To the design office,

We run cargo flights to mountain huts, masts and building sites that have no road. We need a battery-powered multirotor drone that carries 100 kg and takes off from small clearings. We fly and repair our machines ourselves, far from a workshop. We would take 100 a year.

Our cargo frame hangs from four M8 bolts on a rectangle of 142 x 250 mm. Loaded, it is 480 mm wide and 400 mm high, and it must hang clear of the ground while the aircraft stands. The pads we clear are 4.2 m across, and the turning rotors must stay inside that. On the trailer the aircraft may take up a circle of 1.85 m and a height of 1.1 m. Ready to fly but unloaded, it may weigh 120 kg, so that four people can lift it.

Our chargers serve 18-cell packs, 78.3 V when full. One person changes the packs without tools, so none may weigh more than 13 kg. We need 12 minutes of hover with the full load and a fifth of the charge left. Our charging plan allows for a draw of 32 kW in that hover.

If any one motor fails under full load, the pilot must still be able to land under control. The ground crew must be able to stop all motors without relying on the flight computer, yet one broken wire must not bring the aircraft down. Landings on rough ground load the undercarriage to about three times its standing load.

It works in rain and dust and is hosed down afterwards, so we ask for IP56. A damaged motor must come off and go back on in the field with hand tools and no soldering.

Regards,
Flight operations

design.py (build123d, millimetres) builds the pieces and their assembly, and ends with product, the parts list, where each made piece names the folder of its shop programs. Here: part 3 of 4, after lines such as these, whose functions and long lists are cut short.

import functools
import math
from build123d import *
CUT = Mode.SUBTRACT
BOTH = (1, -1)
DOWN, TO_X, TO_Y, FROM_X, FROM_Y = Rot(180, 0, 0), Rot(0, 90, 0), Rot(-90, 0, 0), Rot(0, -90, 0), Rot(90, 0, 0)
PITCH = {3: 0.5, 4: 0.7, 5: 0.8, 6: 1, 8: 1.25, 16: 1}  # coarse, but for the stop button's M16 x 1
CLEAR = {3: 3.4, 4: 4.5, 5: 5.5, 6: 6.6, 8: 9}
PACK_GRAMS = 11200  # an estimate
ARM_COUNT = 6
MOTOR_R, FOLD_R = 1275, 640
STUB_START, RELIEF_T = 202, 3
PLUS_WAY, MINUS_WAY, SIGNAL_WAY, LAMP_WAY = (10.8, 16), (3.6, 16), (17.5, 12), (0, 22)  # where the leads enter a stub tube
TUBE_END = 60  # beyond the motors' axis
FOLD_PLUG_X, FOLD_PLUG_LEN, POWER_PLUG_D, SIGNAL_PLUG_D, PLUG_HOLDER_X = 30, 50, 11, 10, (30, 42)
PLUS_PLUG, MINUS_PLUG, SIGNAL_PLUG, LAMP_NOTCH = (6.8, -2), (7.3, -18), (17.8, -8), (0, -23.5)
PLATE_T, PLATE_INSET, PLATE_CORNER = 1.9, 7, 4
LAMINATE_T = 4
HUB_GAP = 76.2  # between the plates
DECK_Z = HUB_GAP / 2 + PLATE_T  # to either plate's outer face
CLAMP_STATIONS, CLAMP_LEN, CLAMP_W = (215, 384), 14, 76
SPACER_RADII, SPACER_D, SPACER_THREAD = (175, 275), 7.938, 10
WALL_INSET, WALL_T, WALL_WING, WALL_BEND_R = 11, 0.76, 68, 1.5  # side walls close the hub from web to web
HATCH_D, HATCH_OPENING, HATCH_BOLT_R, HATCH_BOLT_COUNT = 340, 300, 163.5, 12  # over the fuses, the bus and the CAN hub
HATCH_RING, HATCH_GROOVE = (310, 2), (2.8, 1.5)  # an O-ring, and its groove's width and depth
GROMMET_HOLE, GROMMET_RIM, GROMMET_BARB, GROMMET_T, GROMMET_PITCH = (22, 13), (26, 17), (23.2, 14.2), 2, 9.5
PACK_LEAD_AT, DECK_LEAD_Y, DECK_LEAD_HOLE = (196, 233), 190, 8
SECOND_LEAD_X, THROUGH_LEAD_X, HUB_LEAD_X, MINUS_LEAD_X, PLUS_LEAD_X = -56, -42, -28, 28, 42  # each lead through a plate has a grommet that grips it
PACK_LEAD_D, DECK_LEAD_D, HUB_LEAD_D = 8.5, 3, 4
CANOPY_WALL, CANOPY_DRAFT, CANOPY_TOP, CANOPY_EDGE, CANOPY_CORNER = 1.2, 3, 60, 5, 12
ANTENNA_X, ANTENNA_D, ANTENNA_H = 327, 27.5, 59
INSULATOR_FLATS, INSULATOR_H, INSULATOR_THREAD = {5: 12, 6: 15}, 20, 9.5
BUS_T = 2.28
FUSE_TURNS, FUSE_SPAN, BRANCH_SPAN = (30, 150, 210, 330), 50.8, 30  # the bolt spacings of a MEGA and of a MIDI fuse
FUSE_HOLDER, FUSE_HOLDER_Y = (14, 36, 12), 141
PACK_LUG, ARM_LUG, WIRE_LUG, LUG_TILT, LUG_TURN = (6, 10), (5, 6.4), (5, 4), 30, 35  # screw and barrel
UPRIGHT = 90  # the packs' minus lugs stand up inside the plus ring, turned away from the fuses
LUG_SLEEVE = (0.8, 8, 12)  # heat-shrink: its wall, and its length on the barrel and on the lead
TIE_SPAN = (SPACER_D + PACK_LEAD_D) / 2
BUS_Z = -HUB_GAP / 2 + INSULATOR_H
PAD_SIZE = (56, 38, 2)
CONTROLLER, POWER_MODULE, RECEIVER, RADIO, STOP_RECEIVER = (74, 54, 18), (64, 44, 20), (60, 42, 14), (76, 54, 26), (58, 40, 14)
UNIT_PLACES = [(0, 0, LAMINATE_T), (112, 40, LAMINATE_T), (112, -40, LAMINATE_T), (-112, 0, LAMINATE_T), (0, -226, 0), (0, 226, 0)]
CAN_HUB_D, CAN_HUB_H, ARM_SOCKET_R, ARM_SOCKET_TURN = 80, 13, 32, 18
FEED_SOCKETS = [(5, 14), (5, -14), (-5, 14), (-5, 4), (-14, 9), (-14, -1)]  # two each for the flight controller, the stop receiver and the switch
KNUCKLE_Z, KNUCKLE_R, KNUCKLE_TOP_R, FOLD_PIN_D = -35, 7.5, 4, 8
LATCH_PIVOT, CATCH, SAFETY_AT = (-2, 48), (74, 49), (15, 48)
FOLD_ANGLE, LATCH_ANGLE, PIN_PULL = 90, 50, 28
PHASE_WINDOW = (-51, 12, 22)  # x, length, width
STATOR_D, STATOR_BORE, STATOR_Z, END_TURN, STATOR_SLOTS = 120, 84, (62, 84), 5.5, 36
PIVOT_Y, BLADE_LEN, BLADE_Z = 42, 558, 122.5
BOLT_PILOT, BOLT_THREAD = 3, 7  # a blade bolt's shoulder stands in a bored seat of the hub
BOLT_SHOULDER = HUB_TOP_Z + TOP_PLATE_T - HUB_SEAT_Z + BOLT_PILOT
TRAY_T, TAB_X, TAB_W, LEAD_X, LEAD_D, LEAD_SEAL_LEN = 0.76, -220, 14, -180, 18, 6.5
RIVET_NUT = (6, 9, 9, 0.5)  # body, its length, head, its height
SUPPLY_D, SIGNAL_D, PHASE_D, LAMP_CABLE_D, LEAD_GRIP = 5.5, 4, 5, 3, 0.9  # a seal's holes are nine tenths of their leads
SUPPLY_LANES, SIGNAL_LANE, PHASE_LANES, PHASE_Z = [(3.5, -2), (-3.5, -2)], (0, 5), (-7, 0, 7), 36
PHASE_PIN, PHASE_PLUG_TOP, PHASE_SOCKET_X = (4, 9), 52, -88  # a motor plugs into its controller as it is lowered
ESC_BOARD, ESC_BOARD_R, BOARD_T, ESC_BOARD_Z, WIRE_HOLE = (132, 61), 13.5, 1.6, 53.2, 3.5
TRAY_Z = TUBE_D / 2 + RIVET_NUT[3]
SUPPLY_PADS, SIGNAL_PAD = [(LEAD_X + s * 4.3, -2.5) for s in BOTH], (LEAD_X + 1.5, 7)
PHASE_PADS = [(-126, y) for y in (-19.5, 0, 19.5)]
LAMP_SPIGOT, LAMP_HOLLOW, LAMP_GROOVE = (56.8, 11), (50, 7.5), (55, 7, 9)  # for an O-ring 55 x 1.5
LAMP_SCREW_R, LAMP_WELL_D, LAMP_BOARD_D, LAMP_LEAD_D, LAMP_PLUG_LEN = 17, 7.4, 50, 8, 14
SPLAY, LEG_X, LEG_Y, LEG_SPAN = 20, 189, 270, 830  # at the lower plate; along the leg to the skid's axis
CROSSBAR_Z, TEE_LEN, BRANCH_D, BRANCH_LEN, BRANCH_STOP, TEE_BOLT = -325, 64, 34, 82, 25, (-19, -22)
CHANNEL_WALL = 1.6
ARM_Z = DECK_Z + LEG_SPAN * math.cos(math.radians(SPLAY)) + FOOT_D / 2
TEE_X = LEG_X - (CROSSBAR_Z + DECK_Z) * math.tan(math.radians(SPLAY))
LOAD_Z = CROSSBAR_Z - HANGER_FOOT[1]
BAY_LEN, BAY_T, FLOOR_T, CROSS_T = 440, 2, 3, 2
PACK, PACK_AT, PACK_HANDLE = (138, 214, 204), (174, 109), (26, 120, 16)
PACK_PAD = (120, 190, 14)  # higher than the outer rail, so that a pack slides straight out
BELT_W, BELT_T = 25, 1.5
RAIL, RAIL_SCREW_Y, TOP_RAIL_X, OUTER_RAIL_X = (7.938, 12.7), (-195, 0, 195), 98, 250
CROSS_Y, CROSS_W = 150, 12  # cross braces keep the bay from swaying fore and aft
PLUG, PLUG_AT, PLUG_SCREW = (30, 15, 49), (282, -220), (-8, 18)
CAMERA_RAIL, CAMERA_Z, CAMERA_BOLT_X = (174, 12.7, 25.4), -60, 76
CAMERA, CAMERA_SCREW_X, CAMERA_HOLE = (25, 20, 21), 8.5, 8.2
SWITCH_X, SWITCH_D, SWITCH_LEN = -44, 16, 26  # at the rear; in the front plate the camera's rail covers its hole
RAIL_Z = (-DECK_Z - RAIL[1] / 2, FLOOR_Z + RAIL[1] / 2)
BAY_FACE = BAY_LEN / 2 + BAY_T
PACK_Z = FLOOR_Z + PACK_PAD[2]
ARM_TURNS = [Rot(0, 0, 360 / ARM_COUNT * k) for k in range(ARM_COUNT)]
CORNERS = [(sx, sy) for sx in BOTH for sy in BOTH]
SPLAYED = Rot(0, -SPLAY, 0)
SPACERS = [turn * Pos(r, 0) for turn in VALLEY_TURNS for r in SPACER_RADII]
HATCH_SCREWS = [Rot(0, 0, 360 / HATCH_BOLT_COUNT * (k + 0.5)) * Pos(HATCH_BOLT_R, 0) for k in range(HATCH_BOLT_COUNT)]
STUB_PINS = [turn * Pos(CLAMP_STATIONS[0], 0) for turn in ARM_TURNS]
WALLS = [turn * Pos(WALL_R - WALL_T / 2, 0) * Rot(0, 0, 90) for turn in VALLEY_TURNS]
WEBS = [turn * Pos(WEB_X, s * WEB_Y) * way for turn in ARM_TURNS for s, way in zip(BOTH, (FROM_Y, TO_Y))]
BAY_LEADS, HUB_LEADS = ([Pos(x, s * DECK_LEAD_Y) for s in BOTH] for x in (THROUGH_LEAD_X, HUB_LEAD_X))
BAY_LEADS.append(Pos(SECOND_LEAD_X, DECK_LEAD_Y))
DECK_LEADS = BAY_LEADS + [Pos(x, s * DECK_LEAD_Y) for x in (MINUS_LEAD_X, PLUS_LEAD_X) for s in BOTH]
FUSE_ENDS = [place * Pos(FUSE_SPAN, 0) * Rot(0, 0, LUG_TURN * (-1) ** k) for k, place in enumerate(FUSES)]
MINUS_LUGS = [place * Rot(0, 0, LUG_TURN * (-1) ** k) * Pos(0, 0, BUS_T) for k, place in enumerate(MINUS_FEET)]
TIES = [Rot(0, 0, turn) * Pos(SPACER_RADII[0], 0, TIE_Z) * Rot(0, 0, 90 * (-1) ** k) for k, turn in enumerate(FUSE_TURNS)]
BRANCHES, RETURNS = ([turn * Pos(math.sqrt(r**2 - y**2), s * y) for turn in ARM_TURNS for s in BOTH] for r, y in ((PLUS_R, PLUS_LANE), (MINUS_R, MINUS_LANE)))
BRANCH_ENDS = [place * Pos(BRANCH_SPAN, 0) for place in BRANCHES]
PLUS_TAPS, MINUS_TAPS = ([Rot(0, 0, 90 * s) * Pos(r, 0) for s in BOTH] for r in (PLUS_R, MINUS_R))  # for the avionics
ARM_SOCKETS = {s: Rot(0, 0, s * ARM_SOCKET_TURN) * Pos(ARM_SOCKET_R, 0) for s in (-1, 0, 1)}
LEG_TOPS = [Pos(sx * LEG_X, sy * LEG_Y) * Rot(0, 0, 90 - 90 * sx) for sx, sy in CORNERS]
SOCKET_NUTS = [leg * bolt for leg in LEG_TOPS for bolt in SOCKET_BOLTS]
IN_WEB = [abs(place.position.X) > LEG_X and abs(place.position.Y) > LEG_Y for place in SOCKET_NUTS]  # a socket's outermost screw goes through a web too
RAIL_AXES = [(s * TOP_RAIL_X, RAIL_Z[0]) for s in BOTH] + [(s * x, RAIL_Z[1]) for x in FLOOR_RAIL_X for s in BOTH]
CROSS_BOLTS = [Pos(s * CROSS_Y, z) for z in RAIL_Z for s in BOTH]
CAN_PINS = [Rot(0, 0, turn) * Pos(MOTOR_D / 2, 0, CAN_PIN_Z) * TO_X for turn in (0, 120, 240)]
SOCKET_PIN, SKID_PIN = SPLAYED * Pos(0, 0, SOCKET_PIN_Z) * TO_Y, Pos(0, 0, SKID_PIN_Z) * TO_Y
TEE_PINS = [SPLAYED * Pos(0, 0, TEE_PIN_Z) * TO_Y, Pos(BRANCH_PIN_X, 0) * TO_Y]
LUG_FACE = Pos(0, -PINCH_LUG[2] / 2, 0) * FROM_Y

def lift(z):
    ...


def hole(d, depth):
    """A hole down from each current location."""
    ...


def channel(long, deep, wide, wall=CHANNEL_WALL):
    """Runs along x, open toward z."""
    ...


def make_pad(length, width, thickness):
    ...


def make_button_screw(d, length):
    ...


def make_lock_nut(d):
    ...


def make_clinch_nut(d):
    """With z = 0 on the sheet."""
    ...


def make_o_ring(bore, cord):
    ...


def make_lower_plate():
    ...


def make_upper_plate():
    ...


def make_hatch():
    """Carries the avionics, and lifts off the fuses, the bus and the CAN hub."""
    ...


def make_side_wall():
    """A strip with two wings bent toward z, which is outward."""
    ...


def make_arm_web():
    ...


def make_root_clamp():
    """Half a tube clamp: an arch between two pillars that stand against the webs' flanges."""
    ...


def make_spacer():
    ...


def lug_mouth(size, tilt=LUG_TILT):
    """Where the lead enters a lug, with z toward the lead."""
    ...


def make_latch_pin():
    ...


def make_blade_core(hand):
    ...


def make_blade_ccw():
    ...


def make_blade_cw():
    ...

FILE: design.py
def make_cross_brace():
    """Drawn flat, like the bay's end plates."""
    middle = (0, sum(RAIL_Z) / 2)
    with BuildPart() as brace:
        with BuildSketch() as outline:
            for s in BOTH:
                SlotCenterPoint(middle, (s * CROSS_Y, RAIL_Z[0]), CROSS_W)
            fillet(outline.vertices().sort_by_distance((*middle, 0))[:4], 6)
            with Locations(CROSS_BOLTS):
                Circle(CLEAR[4] / 2, mode=CUT)
        extrude(amount=CROSS_T)
    return brace.part


def make_camera_rail():
    with BuildPart() as rail:
        channel(*CAMERA_RAIL)
        Hole(CAMERA_HOLE / 2)
        with Locations([(s * x, 0) for s in BOTH for x in (CAMERA_SCREW_X, CAMERA_BOLT_X)]):
            Hole(CLEAR[3] / 2)
    return rail.part


def make_pack_pad():
    return make_pad(*PACK_PAD)


def make_pack():
    with BuildPart() as pack:
        with BuildSketch():
            RectangleRounded(PACK[0], PACK[1], 10)
        extrude(amount=PACK[2])
        chamfer(pack.edges().group_by(Axis.Z)[-1], 3)
        with BuildSketch(Plane.XY.offset(PACK[2] / 2)), Locations((PACK[0] / 2, 0)):  # a handle on the outer face
            RectangleRounded(2 * PACK_HANDLE[0], PACK_HANDLE[1], 12)
            RectangleRounded(2 * PACK_HANDLE[0] - 12, PACK_HANDLE[1] - 20, 6, mode=CUT)
        extrude(amount=PACK_HANDLE[2] / 2, both=True)
    return pack.part


def make_pack_strap():
    """Round the pack and the floor; z = 0 is the pack's underside."""
    under = PACK_PAD[2] + FLOOR_T
    with BuildPart() as strap:
        with BuildSketch(Plane.XZ), Locations((0, (PACK[2] - under) / 2)):
            RectangleRounded(PACK[0] + 2 * BELT_T, PACK[2] + under + 2 * BELT_T, 2 * BELT_T)
            Rectangle(PACK[0], PACK[2] + under, mode=CUT)
        extrude(amount=BELT_W / 2, both=True)
    return strap.part


def make_pack_plug():
    """8 mm anti-spark connectors in a flanged shell, with z = 0 on the bay's end plate."""
    wide, deep, high = PLUG  # plug and socket are drawn mated, as one piece
    with BuildPart() as plug:
        with BuildSketch():
            RectangleRounded(wide, high, 3)
        extrude(amount=deep)
        with Locations((0, 0, deep)):
            Box(1.5, high, 2, mode=CUT)
        with Locations([Pos(PLUG_SCREW[0], s * PLUG_SCREW[1]) * DOWN for s in BOTH]):
            hole(3, 8)
    return plug.part


# ---------------------------------------------------------------- where the copies stand
HUB = Pos(0, 0, ARM_Z)
UNDER, DECK = HUB * Pos(0, 0, -DECK_Z), HUB * Pos(0, 0, DECK_Z)  # the hub's outer faces
INSIDE, CEILING = UNDER * Pos(0, 0, PLATE_T), DECK * Pos(0, 0, -PLATE_T)  # and its inner ones
BUS, ROOF = HUB * Pos(0, 0, BUS_Z), HUB * Pos(0, 0, CANOPY_TOP)
ARMS = [HUB * turn for turn in ARM_TURNS]
FOLDS = [arm * Pos(FOLD_R, 0) for arm in ARMS]
PODS = [arm * Pos(MOTOR_R, 0) for arm in ARMS]
DRIVES = [pod * way for pod in PODS for way in (Rot(), DOWN)]  # upper, then lower
HANDS = [(-1) ** k * up for k in range(ARM_COUNT) for up in BOTH]  # 1: anticlockwise from above
BLADES = [pod * Pos(0, s * PIVOT_Y, up * BLADE_Z) * Rot(0, 0, 180) for pod in PODS for up in BOTH for s in BOTH]
LAMPS = [pod * Pos(TUBE_END, 0) * TO_X for pod in PODS]
SOCKETS = [UNDER * top for top in LEG_TOPS]
SKID_TEES = [socket * SPLAYED * Pos(0, 0, -LEG_SPAN) for socket in SOCKETS]
TEES = [HUB * Pos(sx * TEE_X, sy * LEG_Y, CROSSBAR_Z) * Rot(0, 0, 90 - 90 * sx) for sx, sy in CORNERS]
TEE_HANDS = [-sx * sy for sx, sy in CORNERS]
LOAD_PLATE_UNDER = HUB * Pos(0, 0, LOAD_Z - LAMINATE_T)
BAY_ENDS = [HUB * Rot(0, 0, turn) * Pos(0, -BAY_FACE) * FROM_Y for turn in (0, 180)]  # outer faces, front and rear
PLUGS = [end * Pos(s * PLUG_AT[0], PLUG_AT[1]) * Rot(0, 0, 90 - 90 * s) for end in BAY_ENDS for s in BOTH]
PACKS = [HUB * Pos(sx * PACK_AT[0], sy * PACK_AT[1], PACK_Z) * Rot(0, 0, 90 - 90 * sx) for sx, sy in CORNERS]
UNITS = [DECK * Pos(*place) * lift(PAD_SIZE[2]) for place in UNIT_PLACES] + [INSIDE * lift(PAD_SIZE[2])]
UNIT_NAMES = ["Flight controller-1", "Power module-1", "Power module-2", "Satellite receiver-1", "Radio-1", "Stop receiver-1", "CAN hub-1"]
RING_TOP = lift(BUS_T)
PACK_LUG_MOUTHS = [BUS * lug * lug_mouth(PACK_LUG[0], tilt) for lugs, tilt in ((FUSE_ENDS, LUG_TILT), (MINUS_LUGS, UPRIGHT)) for lug in lugs]
CROSSES = [HUB * Pos(s * (TOP_RAIL_X - RAIL[0] / 2), 0) * Rot(0, 0, 90 * s) * FROM_Y for s in BOTH]  # the inner rails' inner faces, z outward
NOSE_RAIL = BAY_ENDS[0] * Pos(0, CAMERA_Z)
SWITCH = BAY_ENDS[1] * Pos(SWITCH_X, CAMERA_Z)
ALONG = Rot(0, 0, 90) * FROM_Y  # turns a flat piece's x and y into an arm's y and z
BEHIND = Pos(0, 0, -BAY_T) * DOWN  # on the inner face of a bay plate


def across(x, z, y):
    """A pin across the fold, its head at -y."""
    return Pos(x, -y, z) * FROM_Y


def fold_plugs(*centres):
    """The places of an arm's plugs about its fold: the upper drive's, then the lower's."""
    return [Pos(FOLD_PLUG_X, -up * y, z) * TO_X for up in BOTH for y, z in centres]


def at(piece, *patterns):
    """Copies of the piece at every combination of the patterns' places, the first pattern changing slowest."""
    places = [Location()]
    for pattern in patterns:
        places = [a * b for a in places for b in (pattern if isinstance(pattern, list) else [pattern])]
    return [place * piece for place in places]


def point(place, x=0, y=0, z=0):
    return [round(v, 3) for v in (place * Pos(x, y, z)).position]


def way(place, x=0, y=0, z=1):
    return [round(v, 6) for v in ((place * Pos(x, y, z)).position - place.position).normalized()]

def ids(piece, count, group=0):
    """The names of count copies; with group, those of that set when the copies come in sets of count."""
    return [f"{piece}-{group * count + i + 1}" for i in range(count)]


def one(piece, index=0):
    return f"{piece}-{index + 1}"


def blade_name(m, piece="Blade"):
    same = [i for i in range(len(BLADES)) if HANDS[i // 2] == HANDS[m // 2]]
    return one(f"{piece} {'CCW' if HANDS[m // 2] > 0 else 'CW'}", same.index(m))


def socket_nut_seat(i):
    """The copy that a leg socket's nut is clinched into."""
    distances = [(web.position - SOCKET_NUTS[i].position).length for web in WEBS]
    return one("Arm web", distances.index(min(distances))) if IN_WEB[i] else "Lower plate-1"


def gear_pins(c):
    return [SOCKETS[c] * SOCKET_PIN, *(TEES[c] * pin for pin in TEE_PINS), SKID_TEES[c] * SKID_PIN]


def tee_name(c):
    return one("Leg tee right" if TEE_HANDS[c] > 0 else "Leg tee left", TEE_HANDS[:c].count(TEE_HANDS[c]))


ARM_NUMBERS, DRIVE_NUMBERS, BLADE_NUMBERS, CORNER_NUMBERS = range(ARM_COUNT), range(len(DRIVES)), range(len(BLADES)), range(4)
LOWER_GROMMETS = ids("Grommet", 4) + ids("Lead grommet", len(BAY_LEADS))
UPPER_GROMMETS = ids("Lead grommet", len(BAY_LEADS + DECK_LEADS))[len(BAY_LEADS) :] + ids("Hub lead grommet", 2)
ROTOR_NAMES = [f"{level} rotor {k + 1}" for k in ARM_NUMBERS for level in ("upper", "lower")]


# ---------------------------------------------------------------- what moves, and what holds
def bodies():
    def sets(group, counts):
        return [name for piece, count in counts.items() for name in ids(piece, count, group)]

    per_arm = {"Arm tube": 1, "Doubler": 1, "Plug holder": 1, "Outer hinge": 1, "Outer pinch screw": 2, "Outer sleeve pin": 2, "Catch pin": 1}
    per_arm |= {"Lamp holder": 1, "Holder screw": 2, "Lamp board": 1, "Lamp O-ring": 1, "Lamp plug": 1, "Lens": 1, "Lens screw": 2, "Lens washer": 2}
    per_stator = {"Saddle": 1, "Side strap": 1, "Band screw": 6, "Band pin": 3, "Motor base": 1, "Base screw": 4, "Stator": 1, "Bearing outer ring": 2}
    per_stator |= {"Controller case": 1, "Controller tray": 1, "Controller board": 1, "Heat pad": 1, "Tray screw": 4, "Tongue screw": 2}
    per_stator |= {"Board screw": 6, "Lead seal": 1, "Supply plug": 2, "Signal plug": 1, "Phase plug": 1, "Phase socket": 1, "Rivet nut": 1, "Tab screw": 1}
    per_rotor = {"Bell cap": 1, "Rotor can": 1, "Magnet ring": 1, "Motor shaft": 1, "Shaft screw": 1, "Bearing inner ring": 2, "Bearing spacer": 1, "Rotor pin": 3}
    per_rotor |= {"Shaft washer": 1, "Propeller hub": 1, "Top plate": 1, "Hub screw": 4, "Blade bolt": 2, "Blade washer": 4, "Disc spring": 2}
    found = {"frame": ["Lower plate-1"]}
    for k in ARM_NUMBERS:
        found[f"arm {k + 1}"] = sets(k, per_arm) + sets(2 * k, per_stator) + sets(2 * k + 1, per_stator)
        found[f"lever {k + 1}"] = [one("Latch lever", k)]
        found[f"pin {k + 1}"] = [one("Safety pin", k)]
    found |= {ROTOR_NAMES[n]: sets(n, per_rotor) for n in DRIVE_NUMBERS}
    return found | {f"blade {m + 1}": [blade_name(m), blade_name(m, "Blade core"), one("Blade bush", m)] for m in BLADE_NUMBERS}


def joints():
    found = []
    for k, fold in enumerate(FOLDS):
        lever, arm = one("Latch lever", k), f"arm {k + 1}"
        found += [
            {"name": f"safety pin {k + 1}", "type": "slide", "on": "frame", "moves": f"pin {k + 1}", "at": point(fold, SAFETY_AT[0], 0, SAFETY_AT[1]),
             "axis": way(fold, 0, -1, 0), "range": [0, PIN_PULL], "comes_out": True},
            {"name": f"latch {k + 1}", "type": "hinge", "on": "frame", "moves": f"lever {k + 1}", "at": point(fold, LATCH_PIVOT[0], 0, LATCH_PIVOT[1]),
             "axis": way(fold, 0, -1, 0), "range": [0, LATCH_ANGLE], "after": {f"safety pin {k + 1}": PIN_PULL}, "holds_by": [one("Lever spring", 2 * k), lever]},
            {"name": f"fold {k + 1}", "type": "hinge", "on": "frame", "moves": arm, "at": point(fold, z=KNUCKLE_Z), "axis": way(fold, 0, 1, 0),
             "range": [0, FOLD_ANGLE], "after": {f"safety pin {k + 1}": PIN_PULL, f"latch {k + 1}": LATCH_ANGLE}, "holds_by": [lever, one("Catch pin", k)]},
        ]
    for n, drive in enumerate(DRIVES):
        found.append({"name": ROTOR_NAMES[n], "type": "hinge", "on": f"arm {n // 2 + 1}", "moves": ROTOR_NAMES[n], "at": point(drive, z=STATOR_Z[0]), "axis": [0, 0, HANDS[n]]})
    for m, blade in enumerate(BLADES):
        n, side = divmod(m, 2)
        washer = ids("Blade washer", 4, n)[1::2][(side + n) % 2]  # a lower drive is turned over
        found.append({"name": f"blade {m + 1}", "type": "hinge", "on": ROTOR_NAMES[n], "moves": f"blade {m + 1}", "at": point(blade),
                      "axis": [0, 0, -BOTH[side]], "range": [0, 180], "holds_by": [washer, blade_name(m)]})
    return found


def stops():
    found = []
    for k in ARM_NUMBERS:
        found += [{"joint": f"fold {k + 1}", "at": angle, "between": [one("Outer hinge", k), one("Inner hinge", k)]} for angle in (0, FOLD_ANGLE)]
        found += [{"joint": f"safety pin {k + 1}", "at": 0, "between": [one("Safety pin", k), one("Latch lever", k)]}]
        found += [{"joint": f"latch {k + 1}", "at": angle, "between": [one("Latch lever", k), one(other, k)]} for angle, other in ((0, "Catch pin"), (LATCH_ANGLE, "Inner hinge"))]
    return found


def joins():
    lower, upper = "Lower plate-1", "Upper plate-1"
    found = [[wall, plate, "glue"] for wall in ids("Side wall", len(WALLS)) for plate in (lower, upper)]  # bedded in sealant, up to the webs
    nuts = [(ids("Rail nut", 6), lower), (ids("Hatch nut", HATCH_BOLT_COUNT) + ids("Stub nut", ARM_COUNT), upper)]
    nuts += [(ids("Bus nut", 14), "Plus ring-1"), (ids("Bus nut", 14, 1), "Minus ring-1")] + [([nut], socket_nut_seat(i)) for i, nut in enumerate(ids("Socket nut", 16))]
    found += [[nut, sheet, "press"] for names, sheet in nuts for nut in names]
    for k in ARM_NUMBERS:
        stub, tube, seal = one("Stub tube", k), one("Arm tube", k), one("Arm seal", k)
        found += [[half, stub, "clamp"] for half in ids("Root clamp", 4, k)] + [[half, tube, "clamp"] for half in ids("Saddle", 2, k)]
        found += [[one("Inner hinge", k), stub, "clamp"], [one("Outer hinge", k), tube, "clamp"], [seal, stub, "press"]]
        found += [[one("Strain relief", k), stub, "glue"]] + [[seal, half, "glue"] for half in ids("Root clamp", 4, k)[2:]]
        found += [[one("Lever pin", k), one("Inner hinge", k), "press"], [one("Catch pin", k), one("Outer hinge", k), "press"]]
        found += [[nut, tube, "crimp"] for nut in ids("Rivet nut", 2, k)] + [[one("Lamp plug", k), one("Lamp holder", k), "glue"]]
        found += [[one("Doubler", k), tube, "glue"], [one("Plug holder", k), tube, "press"]]
        found += [[plug, one("Plug holder", k), "press"] for plug in ids("Supply plug", 4, k) + ids("Signal plug", 2, k)]
    for n in DRIVE_NUMBERS:
        base, shaft, cap, can, case, tray, seal = (one(piece, n) for piece in ("Motor base", "Motor shaft", "Bell cap", "Rotor can", "Controller case", "Controller tray", "Lead seal"))
        found += [[race, base, how] for race, how in zip(ids("Bearing outer ring", 2, n), ("glue", "press"))] + [[race, shaft, "press"] for race in ids("Bearing inner ring", 2, n)]
        found += [[one("Stator", n), base, "glue"], [one("Magnet ring", n), can, "glue"], [cap, can, "press"], [one("Phase plug", n), base, "glue"]]
        found += [[pin, cap, "press"] for pin in ids("Rotor pin", 3, n)] + [[shaft, cap, "press"]]
        found += [[one("Heat pad", n), case, "glue"], [seal, tray, "press"]]
        found += [[tray, case, "glue"], [one("Phase socket", n), case, "glue"], [one("Phase socket", n), tray, "glue"]]  # bedded in silicone sealant
    found += [[blade_name(m), blade_name(m, "Blade core"), "overmould"] for m in BLADE_NUMBERS]
    found += [[one("Blade bush", m), blade_name(m), "glue"] for m in BLADE_NUMBERS]
    found += [[sleeve, lug, "glue"] for sleeve, lug in zip(ids("Lug sleeve", 8), ids("Cable lug", 4) + ids("Minus lug", 4))]  # lined with adhesive
    found += [[one("Lead tie", i), one("Spacer", len(SPACER_RADII) * (turn * ARM_COUNT // 360)), "tie"] for i, turn in enumerate(FUSE_TURNS)]
    for c in CORNER_NUMBERS:
        leg, socket, tee, foot, skid, side, end = one("Leg", c), one("Leg socket", c), tee_name(c), one("Skid tee", c), one("Skid", c // 2), c // 2, c % 2
        found += [[socket, leg, "clamp"], [tee, leg, "clamp"], [tee, one("Crossbar", end), "clamp"], [tee, one("Side brace", side), "glue"]]
        found += [[foot, leg, "glue"], [foot, skid, "glue"], [one("Skid sleeve", c), skid, "press"]]
        found += [[pin, fitting, "press"] for pin, fitting in zip(ids("Gear pin", 4, c), (socket, tee, tee, foot))]
        found += [[one(hanger, c), one("Crossbar", end), "clamp"] for hanger in ("Beam hanger", "Hanger")]
        pack, pad = one("Battery pack", c), one("Pack pad", c)
        found += [[pad, "Bay floor-1", "glue"], [pack, pad, "rests"], [one("Pack strap", c), pack, "tie"]]  # closed by hook and loop
    for i, (name, seat) in enumerate(zip(UNIT_NAMES, ["Hatch-1"] * 4 + [upper, upper, lower])):
        found += [[one("Damping pad", i), seat, "glue"], [name, one("Damping pad", i), "glue"]]
    found += [[grommet, lower, "snap"] for grommet in LOWER_GROMMETS]
    found += [[grommet, upper, "snap"] for grommet in UPPER_GROMMETS]
    return found + [[holder, lower, "glue"] for holder in ids("Avionics fuse", 2)]


# ---------------------------------------------------------------- order of assembly
def put(names, side=None, travel=60, **more):
    step = {"put": [names] if isinstance(names, str) else names}
    return step | ({"from": side, "travel": travel} if side else {}) | more


def group(name, steps, side=None, travel=60, **more):
    return [{"group": name, "steps": steps}, put("@" + name, side, travel, **more)]


ABOVE, BELOW, FRONT, REAR, RIGHT, LEFT = [0, 0, 1], [0, 0, -1], [0, -1, 0], [0, 1, 0], [1, 0, 0], [-1, 0, 0]


def hub_order():
    sockets, webs = ids("Socket nut", 16), ids("Arm web", 12)
    nuts_of = lambda sheet: [nut for i, nut in enumerate(sockets) if socket_nut_seat(i) == sheet]
    steps = [put("Lower plate-1"), put(nuts_of("Lower plate-1") + ids("Rail nut", 6), ABOVE, 20), put(LOWER_GROMMETS, ABOVE, 20)]
    steps += [put(["Damping pad-7", *ids("Avionics fuse", 2)], ABOVE), put("CAN hub-1", ABOVE), put(ids("Top rail", 2), BELOW), put(ids("Top rail screw", 6), BELOW)]
    steps += [put(ids("Insulator", 12) + ids("Branch insulator", 12), ABOVE), put(ids("Insulator screw", 12) + ids("Branch insulator screw", 12), BELOW)]
    for i, name in enumerate(("Plus ring", "Minus ring")):
        steps += group(name.lower(), [put(one(name)), put(ids("Bus nut", 14, i), BELOW, 20)], ABOVE)
    lugs = zip(ids("Cable lug", 4) + ids("Minus lug", 4), ids("Lug sleeve", 8), PACK_LUG_MOUTHS)
    steps += [step for lug, sleeve, mouth in lugs for step in group(lug.lower(), [put(lug), put(sleeve, way(mouth), 15)], ABOVE)]
    steps += [put(ids("Arm lug", 24) + ids("Wire lug", 4), ABOVE), put(ids("Fuse", 4) + ids("Branch fuse", 12), ABOVE)]
    steps += [put(ids("Bus screw", 12) + ids("Lug screw", 40), ABOVE), put(ids("Spacer", 12), ABOVE, 90), put(ids("Spacer screw", 12), BELOW)]
    steps += [put(ids("Lead tie", 4), in_place="tied")]
    for web in webs:
        steps += group(web.lower(), [put(web), put(nuts_of(web), ABOVE, 15)], ABOVE, 90) if nuts_of(web) else [put(web, ABOVE, 90)]
    steps += [put(ids("Side wall", 6), ABOVE, 90), put(ids("Leg socket", 4), BELOW), put(ids("Socket screw", 16), BELOW, 20)]
    for k in ARM_NUMBERS:
        out, inward, (inner_top, inner_foot, outer_top, outer_foot) = way(ARMS[k], 1, 0, 0), way(ARMS[k], -1, 0, 0), ids("Root clamp", 4, k)
        stub = [put(one("Stub tube", k)), put(one("Strain relief", k), inward, 20)]
        steps += [put(inner_foot, inward, 25), put(outer_foot, out, 25), *group(f"stub {k + 1}", stub, out, 200), put(inner_top, inward, 25), put(outer_top, out, 25)]
    deck = [put("Upper plate-1"), put(ids("Hatch nut", HATCH_BOLT_COUNT) + ids("Stub nut", ARM_COUNT), BELOW, 20)]
    deck += [put(UPPER_GROMMETS, ABOVE, 20), put(ids("Canopy post", 6), ABOVE), put(ids("Post screw", 6), BELOW)]
    steps += [*group("deck", deck, ABOVE, 90), put(ids("Stub pin", ARM_COUNT), ABOVE)]
    return steps + [put(ids("Root bolt", 24), ABOVE, 100), put(ids("Root nut", 24), BELOW), put(ids("Spacer screw", 12, 1), ABOVE)]


def arm_order(k):
    """The outer arm is built and run on the bench; its six plugs meet the hub's loom at the open fold."""
    out, inward, side, other = (way(ARMS[k], x, y, 0) for x, y in ((1, 0), (-1, 0), (0, -1), (0, 1)))
    pins = lambda name: [put(pin, toward) for pin, toward in zip(ids(name, 2, k), (other, side))]
    arm = [put(one("Arm tube", k)), put(one("Doubler", k), out, 300), put(one("Rivet nut", 2 * k), ABOVE), put(one("Rivet nut", 2 * k + 1), BELOW)]
    for n, toward in ((2 * k, other), (2 * k + 1, side)):
        arm += [put(one("Side strap", n), toward), put(ids("Band pin", 3, n), toward)]
    holder = [put(one("Lamp holder", k)), put(one("Lamp plug", k), inward)]
    arm += [*group(f"lamp {k + 1}", holder, out), *pins("Holder screw")]
    arm += [put(one("Lamp O-ring", k), in_place="opened"), put(one("Lamp board", k), out), put(one("Lens", k), out)]
    arm += [put(ids("Lens washer", 2, k), out), put(ids("Lens screw", 2, k), out), *drive_order(2 * k), *drive_order(2 * k + 1)]
    plugs = [put(one("Plug holder", k)), put(ids("Supply plug", 4, k) + ids("Signal plug", 2, k), inward)]
    arm += [*group(f"plugs {k + 1}", plugs, inward), put(one("Outer hinge", k), inward, 90), *pins("Outer sleeve pin")]
    arm += [put(ids("Outer pinch screw", 2, k), side), put(one("Catch pin", k), side)]
    steps = [put(one("Arm seal", k), out, 260), put(one("Inner hinge", k), out, 90), *pins("Inner sleeve pin"), put(ids("Inner pinch screw", 2, k), side)]
    steps += [*group(f"outer arm {k + 1}", arm, out), put(one("Fold pin", k), side), put(one("Fold clip", k), BELOW, 20)]
    return steps + [*pins("Lever spring"), put(one("Latch lever", k), ABOVE), put(one("Lever pin", k), side), put(one("Safety pin", k), side)]


def drive_order(n):
    """A controller's leads are threaded through tray and seal, and soldered and plugged to the bare board; the tray then slides up them
    and shuts the case. Their plugs go through the tube's hole one by one. The motor goes on last and comes off first, straight up."""
    up, down = way(DRIVES[n]), way(DRIVES[n], z=-1)
    bearings = list(zip(ids("Bearing outer ring", 2, n), ids("Bearing inner ring", 2, n)))
    controller = [put(one(piece, n), down) for piece in ("Controller case", "Heat pad", "Controller board", "Phase socket")] + [put(ids("Board screw", 6, n), down)]
    tray = [put(one("Controller tray", n)), put(one("Lead seal", n), up)]
    controller += group(f"tray {n + 1}", tray, down, 30) + [put(ids("Tray screw", 4, n), down)]
    bell = [put(one("Rotor can", n)), put(one("Magnet ring", n), down), put(one("Bell cap", n), up), put(one("Motor shaft", n), up)]
    bell += [put(pin, way(DRIVES[n] * place), 20) for pin, place in zip(ids("Rotor pin", 3, n), CAN_PINS)]
    motor = [put(one("Motor base", n)), put(list(bearings[1]), up), put(one("Bearing spacer", n), down), put(list(bearings[0]), down)]
    motor += [put(one("Stator", n), up), put(one("Phase plug", n), down), *group(f"bell {n + 1}", bell, up), put(one("Shaft washer", n), down), put(one("Shaft screw", n), down)]
    steps = [put(one("Saddle", n), up), put(ids("Band screw", 6, n), up), *group(f"controller {n + 1}", controller, up, 50)]
    return steps + [put([*ids("Tongue screw", 2, n), one("Tab screw", n)], up), *group(f"motor {n + 1}", motor, up, 50), put(ids("Base screw", 4, n), up, 80)]


def propeller_order(n):
    """The blades' bolts set the top plate on the hub; the propeller is balanced, and then screwed to its motor."""
    up, washers = way(DRIVES[n]), ids("Blade washer", 4, n)
    steps = [put(one("Propeller hub", n)), put(washers[::2], up)]
    for m in (2 * n, 2 * n + 1):
        steps += group(f"moulding {m + 1}", [put(blade_name(m, "Blade core")), put(blade_name(m), ABOVE, 20), put(one("Blade bush", m), BELOW, 30)], up)
    steps += [put(layer, up) for layer in (washers[1::2], ids("Disc spring", 2, n), one("Top plate", n), ids("Blade bolt", 2, n))]
    return [*group(f"propeller {n + 1}", steps, up), put(ids("Hub screw", 4, n), up)]


def bay_order():
    floor, hang, steps = [put("Bay floor-1"), put(ids("Bay rail", 2), ABOVE)], [], []
    for side, (out, back) in enumerate(((RIGHT, LEFT), (LEFT, RIGHT))):
        bolts, nuts = ids("Cross bolt", 4, side), ids("Cross nut", 4, side)
        floor += [put(one("Cross brace", side), ABOVE), put(bolts[2:], out, 30), put(nuts[2:], back, 20)]
        hang += [put(bolts[:2], out, 30), put(nuts[:2], back, 20)]
    floor += [put(ids("Bay rail", 2, 1), ABOVE), put(ids("Floor screw", 12), BELOW), put(ids("Pack pad", 4), ABOVE)]
    for end, (out, back) in enumerate(((FRONT, REAR), (REAR, FRONT))):
        wall = [put(one("Bay plate", end)), put(ids("Pack plug", 2, end), out), put(ids("Plug screw", 4, end), back)]
        if end:
            wall += [put("Arming switch-1", out), put("Switch nut-1", back)]
        else:
            wall += [put("Camera rail-1", out), put(ids("Camera rail bolt", 2), out), put(ids("Camera rail nut", 2), back), put("Camera-1", out), put(ids("Camera screw", 2), back)]
        screws = ids("Bay screw", 6, end)
        steps += group(f"bay end {end + 1}", wall, path=[[0, 0, -15], [1700, 0, 0]]) + [put(screws[:2], out)]
    return steps + group("bay floor", floor, BELOW, 650) + [put(ids("Bay screw", 6, end)[2:], out) for end, out in enumerate((FRONT, REAR))] + hang


def gear_order():
    down = [way(socket * SPLAYED, z=-1) for socket in SOCKETS]
    ends = []
    for end, out in enumerate((REAR, FRONT)):
        right, left = end, end + 2
        bar = [put(one("Crossbar", end))]
        for c, toward in ((right, RIGHT), (left, LEFT)):
            bar += [put(one("Beam hanger", c), toward, 220), put(one("Hanger", c), toward, 120), put(tee_name(c), toward, 70)]
        ends.append(group(f"crossbar {end + 1}", bar, out, 50))
    frame = [ends[0][0], put("@crossbar 1"), put(ids("Side brace", 2), FRONT, 50), *ends[1]]
    steps = [put(ids("Leg", 2), down[0], 80), *group("crossbar frame", frame, down[0], 640), put(ids("Leg", 2, 1), down[2], 820)]
    for c in CORNER_NUMBERS:
        out = (REAR, FRONT)[c % 2]
        steps += [put(ids("Gear pin", 4, c)[:3], out), put(one("Socket pinch screw", c), way(SOCKETS[c] * LUG_FACE), 25), put(ids("Tee pinch screw", 3, c), out, 30)]
    steps += [put(ids("Hanger pinch screw", 8), FRONT, 25), *bay_order()]
    steps += [put(ids("Load beam", 2), BELOW), put("Load plate-1", BELOW), put(ids("Beam washer", 8), BELOW), put(ids("Beam bolt", 8) + ids("Hanger screw", 8), BELOW)]
    for side in (0, 1):
        skid = [put(one("Skid", side))]
        for c, out in ((2 * side, REAR), (2 * side + 1, FRONT)):
            skid += [put(one("Skid tee", c), out, 200), put(one("Skid sleeve", c), out, 140)]
        steps += group(f"skid {side + 1}", skid, down[2 * side], 60)
    return steps + [put(ids("Gear pin", 4, c)[3], (REAR, FRONT)[c % 2]) for c in CORNER_NUMBERS]


def order():
    steps = hub_order() + [step for k in ARM_NUMBERS for step in arm_order(k)]
    hatch = [put("Hatch-1"), put("Hatch O-ring-1", BELOW), put(ids("Damping pad", 4), ABOVE), put(UNIT_NAMES[:4], ABOVE)]
    steps += [*gear_order(), *group("hatch", hatch, ABOVE), put(ids("Hatch screw", HATCH_BOLT_COUNT), ABOVE), put(ids("Damping pad", 2, 2), ABOVE), put(UNIT_NAMES[4:6], ABOVE)]
    canopy = [put("Canopy-1"), put(ids("Antenna", 2), ABOVE), put(ids("Antenna nut", 2), BELOW)]
    steps += group("canopy", canopy, ABOVE, 170) + [put(ids("Canopy screw", 6), ABOVE)] + [step for n in DRIVE_NUMBERS for step in propeller_order(n)]
    steps += [put(one("Battery pack", c), path=[[300 * sx, 0, 0], [0, 0, -150], [1100 * sx, 0, 0]]) for c, (sx, _) in enumerate(CORNERS)]
    return steps + [put(ids("Pack strap", 4), in_place="wound")]


# ---------------------------------------------------------------- cables
# Rails
#   63 to 78.3 V; at 63 V, 510 A hovering and 1080 A for seconds: four 18-cell packs, each with its own protection and thermistor >
#       anti-spark plug (the isolator) > 4 AWG > 250 A fuse > plus ring; 4 AWG to the minus ring. Three packs carry the hover, at 170 A each.
#   12 V, twice 5 A, of which one is enough: plus ring > two 3 A fuses > two isolated power modules > flight controller, and by its two leads
#       the CAN hub. Radio, camera and each lamp (0.1 A) hang on current-limited outputs of those two.
#       The minus of this rail is the signal ground: it meets the packs' minus nowhere, and carries no motor current.
#   12 V, twice 0.5 A, for the stop alone: a second output of each power module > stop receiver.
#   5 V, 1 A: flight controller > satellite receiver > two antennas.
#   12 V, 3.3 V and an isolated 5 V for its CAN side in each speed controller: its own converters and regulators.
# Each motor: plus ring > 80 A fuse > two 10 AWG leads in the arm (at 63 V, 42 A hovering and 90 A for seconds) > plugs at the fold >
#   controller board > three 10 AWG phase leads > socket and plug > stator. At 0.159 N m/A the phases carry 59 A hovering, 99 A at full thrust
#   and 126 A at the peak torque. It has no brake and no encoder. Its command comes by CAN through one of the flight controller's leads, and
#   as a pulse through the other; its signal lead has five cores (ground, CAN high and low, pulse, enable), all isolated on the board.
# Stop: a controller's gate drivers work only while 12 V stand on its enable wire. Two channels give them, either of which is enough:
#   power module > one relay of the stop receiver > one pole of the latching stop button at the bay's rear > a diode in the hub > enable wires.
#   The button or the receiver opens both, without the flight controller or any software, and with no supply the motors stay off. The relays
#   are open at power-up and close only on the pilot's key, on a radio link of its own; a stop from the pilot's or the ground crew's
#   transmitter opens them. One broken lead or lost supply does not drop the
#   aircraft; the flight controller reads both channels, and arms only after it has seen each of them open and close.
RED, BLACK = "#c8201c rubber", "black rubber"
OUT, IN, UP, SINK = (1, 0, 0), (-1, 0, 0), (0, 0, 1), (0, 0, -1)
BOARD_FACE, CAN_HUB_TOP = ESC_BOARD_Z - BOARD_T, PAD_SIZE[2] + CAN_HUB_H - 1.5 - HUB_GAP / 2
COIL_START, COIL_PITCH, COIL_QUARTERS = 255, 150, 6


def through(body, place, *points):
    """Points of a cable, each a position and a heading in the place's own axes."""
    return [[body, point(place, *position), way(place, *heading)] for position, heading in points]


def cable(d, finish, *stretches):
    return {"d": d, "finish": finish, "through": [stop for stretch in stretches for stop in stretch]}


def along_arm(k, y, z, end):
    """From the hub to the place end in the outer tube's mouth. The loose coil in the stub tube gives each lead 10 mm or more beyond what the fold takes."""
    inner = [((STUB_START + x, y, z), OUT) for x in (-6, RELIEF_T + 2)]
    for quarter in range(COIL_QUARTERS + 1):
        inner.append(((COIL_START + quarter * COIL_PITCH / 4, y, z), (COIL_PITCH / math.tau, -z, y)))
        y, z = -z, y
    mouth = FOLD_R + FOLD_PLUG_X - FOLD_PLUG_LEN / 2
    return through("frame", ARMS[k], *inner, ((FOLD_R - 50, *end), OUT)) + through(f"arm {k + 1}", ARMS[k], ((mouth, *end), OUT))


def from_lug(place, size):
    return through("frame", place * lug_mouth(size), ((0, 0, 0), UP))


def from_can_hub(k, side, z):
    """Up out of one of an arm's sockets, and outward at the height z."""
    x, y, _ = ARM_SOCKETS[side].position
    return through("frame", ARMS[k], ((x, y, CAN_HUB_TOP), UP), ((x, y, z - 16), UP), ((x + 16, y, z), OUT))


def drive_cables(n):
    k, up, drive = n // 2, BOTH[n % 2], DRIVES[n]
    arm, found = f"arm {k + 1}", []

    def by_plug(d, finish, way_in, entry, plug, lane, seal, pad):
        """The loom's lead up to its plug at the fold, and the controller's own from there through the seal to its board."""
        end, start = (-up * plug[0], plug[1]), FOLD_R + FOLD_PLUG_X + FOLD_PLUG_LEN / 2
        rise = [((LEAD_X + seal[0], seal[1], z), UP) for z in (TRAY_Z - LEAD_SEAL_LEN, TRAY_Z + TRAY_T + 1)]
        own = through(arm, ARMS[k], ((start, *end), OUT)) + through(arm, drive, ((TAB_X - 40, *lane), OUT), ((TAB_X, *lane), OUT), *rise, ((*pad, BOARD_FACE), UP))
        return [cable(d, finish, *way_in, along_arm(k, up * entry[0], entry[1], end)), cable(d, finish, own)]

    plus = [from_lug(BUS * BRANCH_ENDS[n], 5)]
    minus = [from_lug(BUS * RETURNS[n] * RING_TOP, 5), through("frame", ARMS[k], ((130, up * MINUS_WAY[0], MINUS_WAY[1]), OUT))]
    y, z = SIGNAL_WAY
    signal = [from_can_hub(k, -up, z), through("frame", ARMS[k], ((90, -up * y, z), OUT))]
    found += by_plug(SUPPLY_D, RED, plus, PLUS_WAY, PLUS_PLUG, (-10, -1), SUPPLY_LANES[0], SUPPLY_PADS[0])
    found += by_plug(SUPPLY_D, BLACK, minus, MINUS_WAY, MINUS_PLUG, (-3.5, 1.5), SUPPLY_LANES[1], SUPPLY_PADS[1])
    found += by_plug(SIGNAL_D, BLACK, signal, (-y, z), (-SIGNAL_PLUG[0], SIGNAL_PLUG[1]), (11, 6), SIGNAL_LANE, SIGNAL_PAD)
    for pad, lane in zip(PHASE_PADS, PHASE_LANES):
        found.append(cable(PHASE_D, BLACK, through(arm, drive, ((*pad, BOARD_FACE), SINK), ((PHASE_SOCKET_X, lane, PHASE_Z), OUT))))
        found.append(cable(PHASE_D, BLACK, through(arm, drive, *[((PHASE_WINDOW[0], lane, z), UP) for z in (PHASE_PLUG_TOP, STATOR_Z[0] - END_TURN)])))
    return found


def lamp_cable(k):
    plug = TUBE_END + LAMP_HOLLOW[1] - LAMP_PLUG_LEN
    notch = through(f"arm {k + 1}", FOLDS[k], ((PLUG_HOLDER_X[1] + 20, *LAMP_NOTCH), OUT))
    pod = through(f"arm {k + 1}", PODS[k], ((TAB_X - 40, 18, 0), OUT), ((LEAD_X + 30, 18, 0), OUT), ((plug - 20, 0, 0), OUT), ((plug, 0, 0), OUT))
    return cable(LAMP_CABLE_D, BLACK, from_can_hub(k, 0, LAMP_WAY[1]), along_arm(k, *LAMP_WAY, LAMP_NOTCH), notch, pod)


def pack_cables(c):
    """Pack to plug, and plug in a loop in front of the end plate, up behind the leg and through the lower plate to the bus."""
    sx, sy = CORNERS[c]
    corner = lambda *points: through("frame", HUB, *[((sx * x, sy * y, z), (sx * u, sy * v, w)) for (x, y, z), (u, v, w) in points])
    into = lambda mouth: [(point(HUB.inverse() * mouth, z=z), way(mouth, z=-1)) for z in (LUG_SLEEVE[2], 0)]
    tied = (point(TIES[0], TIE_SPAN), way(TIES[0], 0, 1, 0))
    (hole_x, hole_y), plug_x, inward, found = PACK_LEAD_AT, PLUG_AT[0] - PLUG[0] / 2, (-0.5, -0.87, 0), []
    for finish, s, z in ((RED, 1, PLUG_AT[1] - 12), (BLACK, -1, PLUG_AT[1] + 8)):
        tail = [((PACK_AT[0] + PACK[0] / 2, 160, z), OUT), ((PLUG_AT[0] + 8, 206, z), (0, 1, 0)), ((PLUG_AT[0] + 8, BAY_FACE, z), (0, 1, 0))]
        x, y = hole_x + s * GROMMET_PITCH / 2, hole_y - s * GROMMET_PITCH / 2
        loop = [((plug_x, BAY_FACE + PLUG[1] / 2, z), IN), ((195, y, -227), IN), ((128 + 2 * s, y, -172), UP), ((176 + 4 * s, y, -120), (1, 0, 0.55))]
        riser = [((x + 3, hole_y, -78), UP), ((x, hole_y, -DECK_Z - 4), UP), ((x, hole_y, -32), UP), ((x - 16, hole_y - 30, 5 - 5 * s), inward)]
        end = into(PACK_LUG_MOUTHS[0]) if finish == RED else [tied, ((79, 57, 33), (-0.82, -0.57, 0)), *into(PACK_LUG_MOUTHS[4])]
        found += [cable(PACK_LEAD_D, finish, corner(*tail)), cable(PACK_LEAD_D, finish, corner(*loop, *riser, *end))]
    return found


def deck_cables():
    deck = lambda d, finish, *points, lug=(): cable(d, finish, lug, through("frame", HUB, *points))
    socket = lambda i, size, sx, y: point(Pos(*UNIT_PLACES[i]), sx * (size[0] / 2 - 1.5), y, DECK_Z + PAD_SIZE[2] + size[2] / 2)
    north, south = (0, 1, 0), (0, -1, 0)
    grommet = lambda x, s, z: [((x, s * DECK_LEAD_Y, z + dz), UP) for dz in (-PLATE_T - 3, 3)]
    from_hub = lambda i: [((*FEED_SOCKETS[i], z), UP) for z in (CAN_HUB_TOP, 6)]
    found = []
    for i, s in enumerate(BOTH):
        out, back, y = (0, s, 0), (0, -s, 0), s * DECK_LEAD_Y
        holder = lambda end: (0, s * (FUSE_HOLDER_Y + 9 * end), FUSE_HOLDER[2] - HUB_GAP / 2)
        feed = lambda x, pin: [*grommet(x, s, DECK_Z), ((x, y - s * 13, 56), back), ((x, s * 90, 56), back), (socket(1 + i, POWER_MODULE, -1, s * pin), OUT)]
        hub = [*from_hub(i), ((FEED_SOCKETS[i][0], s * 30, 22), out), ((4, s * 80, 22), out), ((HUB_LEAD_X + 6, y - s * 22, 18), (-0.4, s, 0)), *grommet(HUB_LEAD_X, s, DECK_Z)]
        found += [
            deck(DECK_LEAD_D, RED, (holder(-1), SINK), lug=from_lug(BUS * PLUS_TAPS[i] * RING_TOP, 5)),
            deck(DECK_LEAD_D, RED, (holder(1), UP), ((PLUS_LEAD_X - 20, y - s * 36, -4), OUT), *feed(PLUS_LEAD_X, 11)),
            deck(DECK_LEAD_D, BLACK, ((14, s * 110, 6), (0.3, s, 0.1)), ((MINUS_LEAD_X, y - s * 20, 14), out), *feed(MINUS_LEAD_X, 0), lug=from_lug(BUS * MINUS_TAPS[i] * RING_TOP, 5)),
            deck(DECK_LEAD_D, BLACK, (socket(1 + i, POWER_MODULE, -1, -s * 11), IN), (socket(0, CONTROLLER, 1, s * 11), IN)),
            deck(HUB_LEAD_D, BLACK, *hub, ((HUB_LEAD_X, y - s * 15, 58), back), ((-56, s * 40, 57), back), (socket(0, CONTROLLER, -1, s * 11), OUT)),
        ]
    for i, (x, s) in enumerate(zip((THROUGH_LEAD_X, SECOND_LEAD_X), BOTH)):  # the stop's two channels
        z, pin, lane = 22 + 5 * i, 11 * (i - 1), 170 + 8 * i
        supply = [(socket(1 + i, POWER_MODULE, 1, 0), OUT), ((lane, s * 40 + 25, 56), north), ((lane - 8, 130, 54), (-0.6, 0.8, 0)), (socket(5, STOP_RECEIVER, 1, pin), IN)]
        stop = [*from_hub(2 + i), ((-5, 30, z), north), ((-5, 80, z), north), ((x + 8, 166, z - 2), (-0.4, 1, 0)), *grommet(x, 1, DECK_Z)]
        tail = point(HUB.inverse() * SWITCH, -3 * s, 0, -SWITCH_LEN)
        switch = [(tail, south), ((tail[0] - 14, tail[1] - 14 - 5 * i, CAMERA_Z), IN), ((x + 20, DECK_LEAD_Y - 2, CAMERA_Z - 5 * i), IN), *grommet(x, 1, -HUB_GAP / 2)]
        switch += [((x + 2, 160, 2), south), ((-14, 80, z), south), ((-14, 26, z), south), *[(position, SINK) for position, _ in from_hub(4 + i)[::-1]]]
        found += [deck(DECK_LEAD_D, BLACK, *supply), deck(DECK_LEAD_D, BLACK, *switch)]
        found += [deck(DECK_LEAD_D, BLACK, *stop, ((x - 8, 208 + 4 * i, 57), north), (socket(5, STOP_RECEIVER, -1, 11 * i), OUT))]
    camera = [((0, -BAY_FACE - CHANNEL_WALL, CAMERA_Z), north), ((0, -205, CAMERA_Z), north), ((-15, -DECK_LEAD_Y, CAMERA_Z), IN)]
    camera += [*grommet(THROUGH_LEAD_X, -1, -HUB_GAP / 2), *grommet(THROUGH_LEAD_X, -1, DECK_Z)]
    found += [
        deck(DECK_LEAD_D, BLACK, *camera, ((-55, -208, 59), south), (socket(4, RADIO, -1, 0), OUT)),
        deck(DECK_LEAD_D, BLACK, (socket(3, RECEIVER, 1, 0), OUT), (socket(0, CONTROLLER, -1, 0), OUT)),
        deck(DECK_LEAD_D, BLACK, (socket(0, CONTROLLER, 1, 0), OUT), ((62, -28, 70), south), ((62, -190, 58), south), (socket(4, RADIO, 1, 11), IN)),
    ]
    stud = CANOPY_TOP - 7
    found.append(deck(2.5, BLACK, (socket(3, RECEIVER, -1, 0), IN), ((10 - ANTENNA_X, 0, stud - 10), IN), ((-ANTENNA_X, 0, stud), UP)))
    far = [((-158, -35, 51), south), ((-115, -80, 49), OUT), ((150, -80, 49), OUT), ((250, 0, 48), OUT), ((ANTENNA_X - 10, 0, stud - 10), OUT)]
    return found + [deck(2.5, BLACK, (socket(3, RECEIVER, -1, -11), IN), *far, ((ANTENNA_X, 0, stud), UP))]


# ---------------------------------------------------------------- pieces
def made(material, finish, *names):
    return {name: {"folder": name.lower().replace(" ", "_"), "material": material, "finish": finish} for name in names}


def standard(size, *names, **more):
    return {name: {"bought": size, **more} for name in names}


def unit(name, what, material, finish, grams, *threads):
    return {name: {"bought": what, "material": material, "finish": finish, "grams": grams} | ({"threads": list(threads)} if threads else {})}


def thread(d, start, end, male=False):
    return {"male": male, "d": d, "pitch": PITCH[d], "from": list(start), "to": list(end)}

def pieces():
    anodised, carbon = "#2b2a28 anodised aluminium", "#252525 plastic"
    found = made("phenolic laminate", carbon, "Hatch", "Bay plate", "Bay floor", "Cross brace", "Load plate")
    found |= made("aluminium 7075-T6", "#2e2b29 anodised aluminium", "Lower plate", "Upper plate", "Stub tube", "Arm tube", "Doubler", "Leg", "Skid", "Crossbar", "Side brace")
    found |= made("aluminium 6061-T6", anodised, "Root clamp", "Inner hinge", "Outer hinge", "Saddle", "Side strap", "Motor base", "Bell cap")
    found |= made("aluminium 6061-T6", anodised, "Propeller hub", "Top plate", "Lamp holder", "Hanger", "Beam hanger", "Load beam", "Bay rail", "Top rail", "Arm web")
    found |= made("aluminium 7075-T6", anodised, "Latch lever") | made("aluminium 6061-T6", "aluminium", "Bearing spacer")
    found |= made("aluminium 6063-T6", anodised, "Controller case") | made("aluminium 5052-H32", anodised, "Controller tray", "Side wall")
    found |= made("aluminium 6061-T6", "#b3181c anodised aluminium", "Spacer", "Canopy post") | made("aluminium 6063-T6", "aluminium", "Camera rail")
    found |= made("aluminium A356", "#222222 paint", "Leg tee right", "Leg tee left", "Skid tee") | made("aluminium A356", "#55525a paint", "Leg socket")
    found |= made("mild steel S235", "#423e33 paint", "Rotor can") | made("stainless steel 303", "stainless steel", "Motor shaft", "Lever pin")
    found |= made("stainless steel 420", "stainless steel", "Fold pin")  # hardened and ground
    found |= {"Catch pin": found["Lever pin"]} | made("copper", "tin", "Plus ring", "Minus ring") | made("phosphor bronze", "bronze", "Blade bush")
    found |= made("ABS", "#f0281e plastic", "Canopy") | made("PC", "clear", "Lens") | made("PPS-GF40", "#2a2725 plastic", "Blade CCW", "Blade CW", "Blade core CCW", "Blade core CW")
    found |= made("acetal (POM)", "black plastic", "Blade washer") | made("rubber EPDM", "black rubber", "Arm seal", "Skid sleeve", "Lead seal")
    found |= made("foam", "black foam", "Damping pad", "Pack pad", "Plug holder") | made("silicone", "grey rubber", "Heat pad") | made("silicone", "black rubber", "Strain relief")
    found |= made("FR4", "green", "Controller board") | made("FR4", "white", "Lamp board")

    # Every screw that has no lock nut is set with medium threadlocker; the band screws take 1 N m
    found |= standard("ISO4762 M5x90", "Root bolt") | standard("ISO7040 M5", "Root nut") | standard("ISO4762 M5x16", "Socket screw") | standard("ISO7380 M5x14", "Stub pin")
    found |= standard("ISO7380 M4x12", "Floor screw", "Bay screw", "Tongue screw", "Hanger screw") | standard("ISO7380 M4x20", "Top rail screw")
    found |= standard("ISO7380 M6x10", "Insulator screw", "Bus screw") | standard("ISO7380 M5x8", "Branch insulator screw", "Lug screw")
    found |= standard("CLINCH M4", "Hatch nut", "Rail nut") | standard("CLINCH M5", "Socket nut", "Stub nut", "Bus nut")
    found |= standard("ISO7380 M4x16", "Beam bolt") | standard("ISO7089 M4", "Beam washer") | standard("ISO10642 M4x16", "Cross bolt")
    found |= standard("ISO7380 M4x10", "Tab screw", "Spacer screw", "Post screw", "Hatch screw") | standard("ISO7380 M4x8", "Canopy screw", finish="blackened steel")
    found |= standard("ISO4762 M4x25", "Inner pinch screw", "Outer pinch screw") | standard("ISO4762 M4x16", "Socket pinch screw", "Tee pinch screw")
    found |= standard("ISO10642 M4x25", "Band screw") | standard("ISO7380 M4x6", "Band pin", "Inner sleeve pin", "Outer sleeve pin", finish="blackened steel")
    found |= standard("ISO4762 M5x12", "Base screw") | standard("ISO4762 M3x6", "Board screw") | standard("ORING 310x2", "Hatch O-ring")
    found |= standard("ISO4762 M6x12", "Shaft screw") | standard("ISO7380 M5x45", "Hub screw") | standard("ISO10511 M4", "Cross nut")
    found |= standard("ISO7380 M3x8", "Tray screw", "Lens screw", "Plug screw", "Camera screw") | standard("ISO7380 M3x5", "Holder screw")
    found |= standard("ISO4762 M3x12", "Hanger pinch screw") | standard("ISO7380 M3x10", "Camera rail bolt") | standard("ISO10511 M3", "Camera rail nut")
    found |= standard("ISO4035 M8", "Antenna nut") | standard("DIN6799 6", "Fold clip") | standard("ORING 55x1.5", "Lamp O-ring")
    found |= standard("BEARING 6002", "Bearing outer ring", grams=19) | standard("BEARING 6002", "Bearing inner ring", grams=11)  # one sealed bearing with C3 clearance, drawn as two rings without its balls
    found |= standard("NYLON M3", "Lens washer")

    motor = "frameless outrunner motor 120 x 22, 36 slots, 42 poles of N45SH, 78 V 60 rpm/V, 7 kW and 126 A peak"
    found |= unit("Stator", motor, "electrical steel M270-35A", "copper", 705) | unit("Magnet ring", motor, "neodymium", "nickel", 112)
    bolt = thread(8, (0, 0, -BOLT_SHOULDER), (0, 0, -BOLT_SHOULDER - BOLT_THREAD), True)
    found |= unit("Blade bolt", "low-head shoulder screw 10 x 28, M8 x 7", "steel", "blackened steel", 27, bolt)
    found |= unit("Shaft washer", "large washer ISO 7093 M6", "steel", "zinc steel", 2.8)
    found |= unit("Lever spring", "disc spring DIN 2093 12.5 x 6.2 x 0.5", "stainless steel 301", "stainless steel", 0.4)
    found |= unit("Disc spring", "disc spring DIN 2093 22.5 x 11.2 x 0.6", "stainless steel 301", "stainless steel", 1.4)
    found["Disc spring"]["flexible"] = found["Lever spring"]["flexible"] = True
    found |= unit("Rotor pin", "spring pin ISO 8752 2 x 8", "spring steel", "blackened steel", 0.1)
    found |= unit("Gear pin", "spring pin ISO 8752 5 x 35", "spring steel", "blackened steel", 3.4)
    found |= unit("Rivet nut", "blind rivet nut M4, thin head", "steel", "zinc steel", 1.2, thread(4, (0, 0, RIVET_NUT[3]), (0, 0, -RIVET_NUT[1])))
    found |= unit("Safety pin", "ball-lock pin 4 x 20", "stainless steel 304", "stainless steel", 5)
    found |= unit("Grommet", "oval push-in grommet 22 x 13 for two cables of 8.5", "rubber", "black rubber", 2)
    found |= unit("Lead grommet", "push-in grommet 8 for a cable of 3", "rubber", "black rubber", 0.4) | unit("Hub lead grommet", "push-in grommet 8 for a cable of 4", "rubber", "black rubber", 0.4)
    found |= unit("Lamp plug", "sealed keyed connector pair IP67, two poles, 2 A, with solder pins", "PA6", "black plastic", 3)
    found |= unit("Supply plug", "sealed single-pole connector pair, 6 mm bullet, 80 A, 150 A peak, keyed by gender", "PA6", "#d9a514 plastic", 10)
    found |= unit("Signal plug", "sealed keyed M8 connector pair IP67, five poles, 1.5 A", "PA6", "black plastic", 8)
    found |= unit("Phase plug", "keyed panel plug with a face seal, three 4 mm bullet pins of 60 A, 130 A peak", "PA6", "black plastic", 8)
    found |= unit("Phase socket", "keyed right-angle socket with moulded-on leads, three 4 mm poles of 60 A, 130 A peak", "PA6", "black plastic", 17)
    insulator = lambda d: [thread(d, (0, 0, 0), (0, 0, INSULATOR_THREAD)), thread(d, (0, 0, INSULATOR_H), (0, 0, INSULATOR_H - INSULATOR_THREAD))]
    found |= unit("Insulator", "busbar standoff insulator M6 x 20, 600 V", "PBT-GF30", "#8c2a1e plastic", 10, *insulator(6))
    found |= unit("Branch insulator", "busbar standoff insulator M5 x 20, 600 V", "PBT-GF30", "#8c2a1e plastic", 6, *insulator(5))
    found |= unit("Fuse", "bolt-down MEGA fuse 250 A 120 V DC, M6", "copper", "black plastic", 14) | unit("Branch fuse", "bolt-down MIDI fuse 80 A 125 V DC, M5", "copper", "black plastic", 4)
    found |= unit("Cable lug", "crimp ring lug 4 AWG, M6", "copper", "tin", 8) | unit("Arm lug", "nylon-insulated crimp ring lug 10 AWG, M5", "copper", "tin", 2.5)
    found |= unit("Wire lug", "nylon-insulated crimp ring lug 16 AWG, M5", "copper", "tin", 1.5) | unit("Minus lug", "right-angle crimp ring lug 4 AWG, M6", "copper", "tin", 8)
    found |= unit("Lug sleeve", "adhesive-lined heat-shrink sleeve 12/4 x 20, 600 V", "rubber", "black rubber", 0.7) | unit("Lead tie", "cable tie 4.8 x 120", "PA6", "black plastic", 0.6)
    found |= unit("Avionics fuse", "self-adhesive fuse holder with a fuse 3 A 125 V DC", "PA6", "black plastic", 8)
    found |= unit("Flight controller", "sealed flight controller IP67, 12 V 5 W, three inertial units, two barometers, compass, two CAN buses, two supply inputs", "aluminium", "#30343a paint", 90)
    found |= unit("Power module", "sealed isolated DC-DC power module IP67, 100 V to 12 V 5 A, with a second output of 0.5 A", "aluminium", "black paint", 85)
    found |= unit("Satellite receiver", "sealed dual-antenna RTK satellite receiver IP67, 5 V 2 W", "aluminium", "black paint", 45)
    found |= unit("Radio", "sealed data and video radio IP67, 12 V 8 W, with an outside fan and two aerials", "aluminium", "black paint", 115)
    found |= unit("Stop receiver", "sealed flight termination receiver IP67, 12 V 1 W, with two supply inputs, a normally open relay on each, and an inside aerial; sold with two hand transmitters", "ABS", "black plastic", 35)
    found |= unit("CAN hub", "sealed passive CAN hub IP67 with 24 keyed sockets, two 12 V inputs, two enable inputs on diodes and a resettable fuse on each output", "ABS", "black plastic", 70)
    found |= unit("Antenna", "helical satellite antenna 27.5 x 59, M8 stud", "ABS", "#33302e plastic", 20, thread(8, (0, 0, 0), (0, 0, -7), True))
    button = thread(SWITCH_D, (0, 0, 0), (0, 0, -SWITCH_LEN), True)
    found |= unit("Arming switch", "sealed latching stop button switch M16 x 1, two opening poles, 12 V 1 A", "aluminium", "#c8201c paint", 16, button)
    found |= unit("Switch nut", "panel nut M16 x 1", "brass", "nickel", 4, thread(SWITCH_D, (0, 0, 0), (0, 0, 4)))
    found |= unit("Camera", "sealed flight camera 12 V 2 W", "aluminium", "#3a3630 paint", 24, *[thread(3, (s * CAMERA_SCREW_X, 0, 0), (s * CAMERA_SCREW_X, 0, 6)) for s in BOTH])
    plug = [thread(3, (PLUG_SCREW[0], s * PLUG_SCREW[1], 0), (PLUG_SCREW[0], s * PLUG_SCREW[1], 8)) for s in BOTH]
    found |= unit("Pack plug", "anti-spark connector pair, 8 mm pins, 200 A, 400 A peak", "PA6", "#262626 plastic", 48, *plug)
    found |= unit("Battery pack", "sealed lithium battery pack 18S 78.3 V 40 Ah with protection and thermistor", "ABS", "#1c1c1e plastic", PACK_GRAMS)
    return found | unit("Pack strap", "hook-and-loop webbing strap 25 x 950", "fabric", "black fabric", 28)


if __name__ == "__main__":
    m4x12, m3x8, m4_nut, latch_pin = make_button_screw(4, 12), make_button_screw(3, 8), make_lock_nut(4), make_latch_pin()
    m4x6, m4x10, m5x8, m4_clinch, m5_clinch = make_button_screw(4, 6), make_button_screw(4, 10), make_button_screw(5, 8), make_clinch_nut(4), make_clinch_nut(5)
    blades, cores = {1: make_blade_ccw(), -1: make_blade_cw()}, {hand: make_blade_core(hand) for hand in BOTH}
    rails = [HUB * Pos(x, 0, z) * Rot(0, 0, 180 * (x < 0)) for x, z in RAIL_AXES]
    assembly = Compound(
        children=[
            UNDER * make_lower_plate(),  # Lower plate-1
            CEILING * make_upper_plate(),  # Upper plate-1
            DECK * make_hatch(),  # Hatch-1
            *at(make_side_wall(), HUB, WALLS, FROM_Y * lift(-WALL_T / 2)),  # Side wall
            *at(make_arm_web(), HUB, WEBS),  # Arm web
            *at(make_spacer(), HUB, SPACERS),  # Spacer
            *at(m4x10, [UNDER * place * DOWN for place in SPACERS] + [DECK * place for place in SPACERS]),  # Spacer screw
            *at(m4x10, DECK, HATCH_SCREWS, lift(LAMINATE_T)),  # Hatch screw
            *at(m4_clinch, CEILING, HATCH_SCREWS, DOWN),  # Hatch nut
            DECK * lift(HATCH_GROOVE[1] / 2) * make_o_ring(*HATCH_RING),  # Hatch O-ring-1
            *at(make_button_screw(5, 14), DECK, STUB_PINS),  # Stub pin
            *at(m5_clinch, CEILING, STUB_PINS, DOWN),  # Stub nut
            *at(make_root_clamp(), ARMS, [Pos(x, 0) for x in CLAMP_STATIONS], [Rot(), DOWN]),  # Root clamp
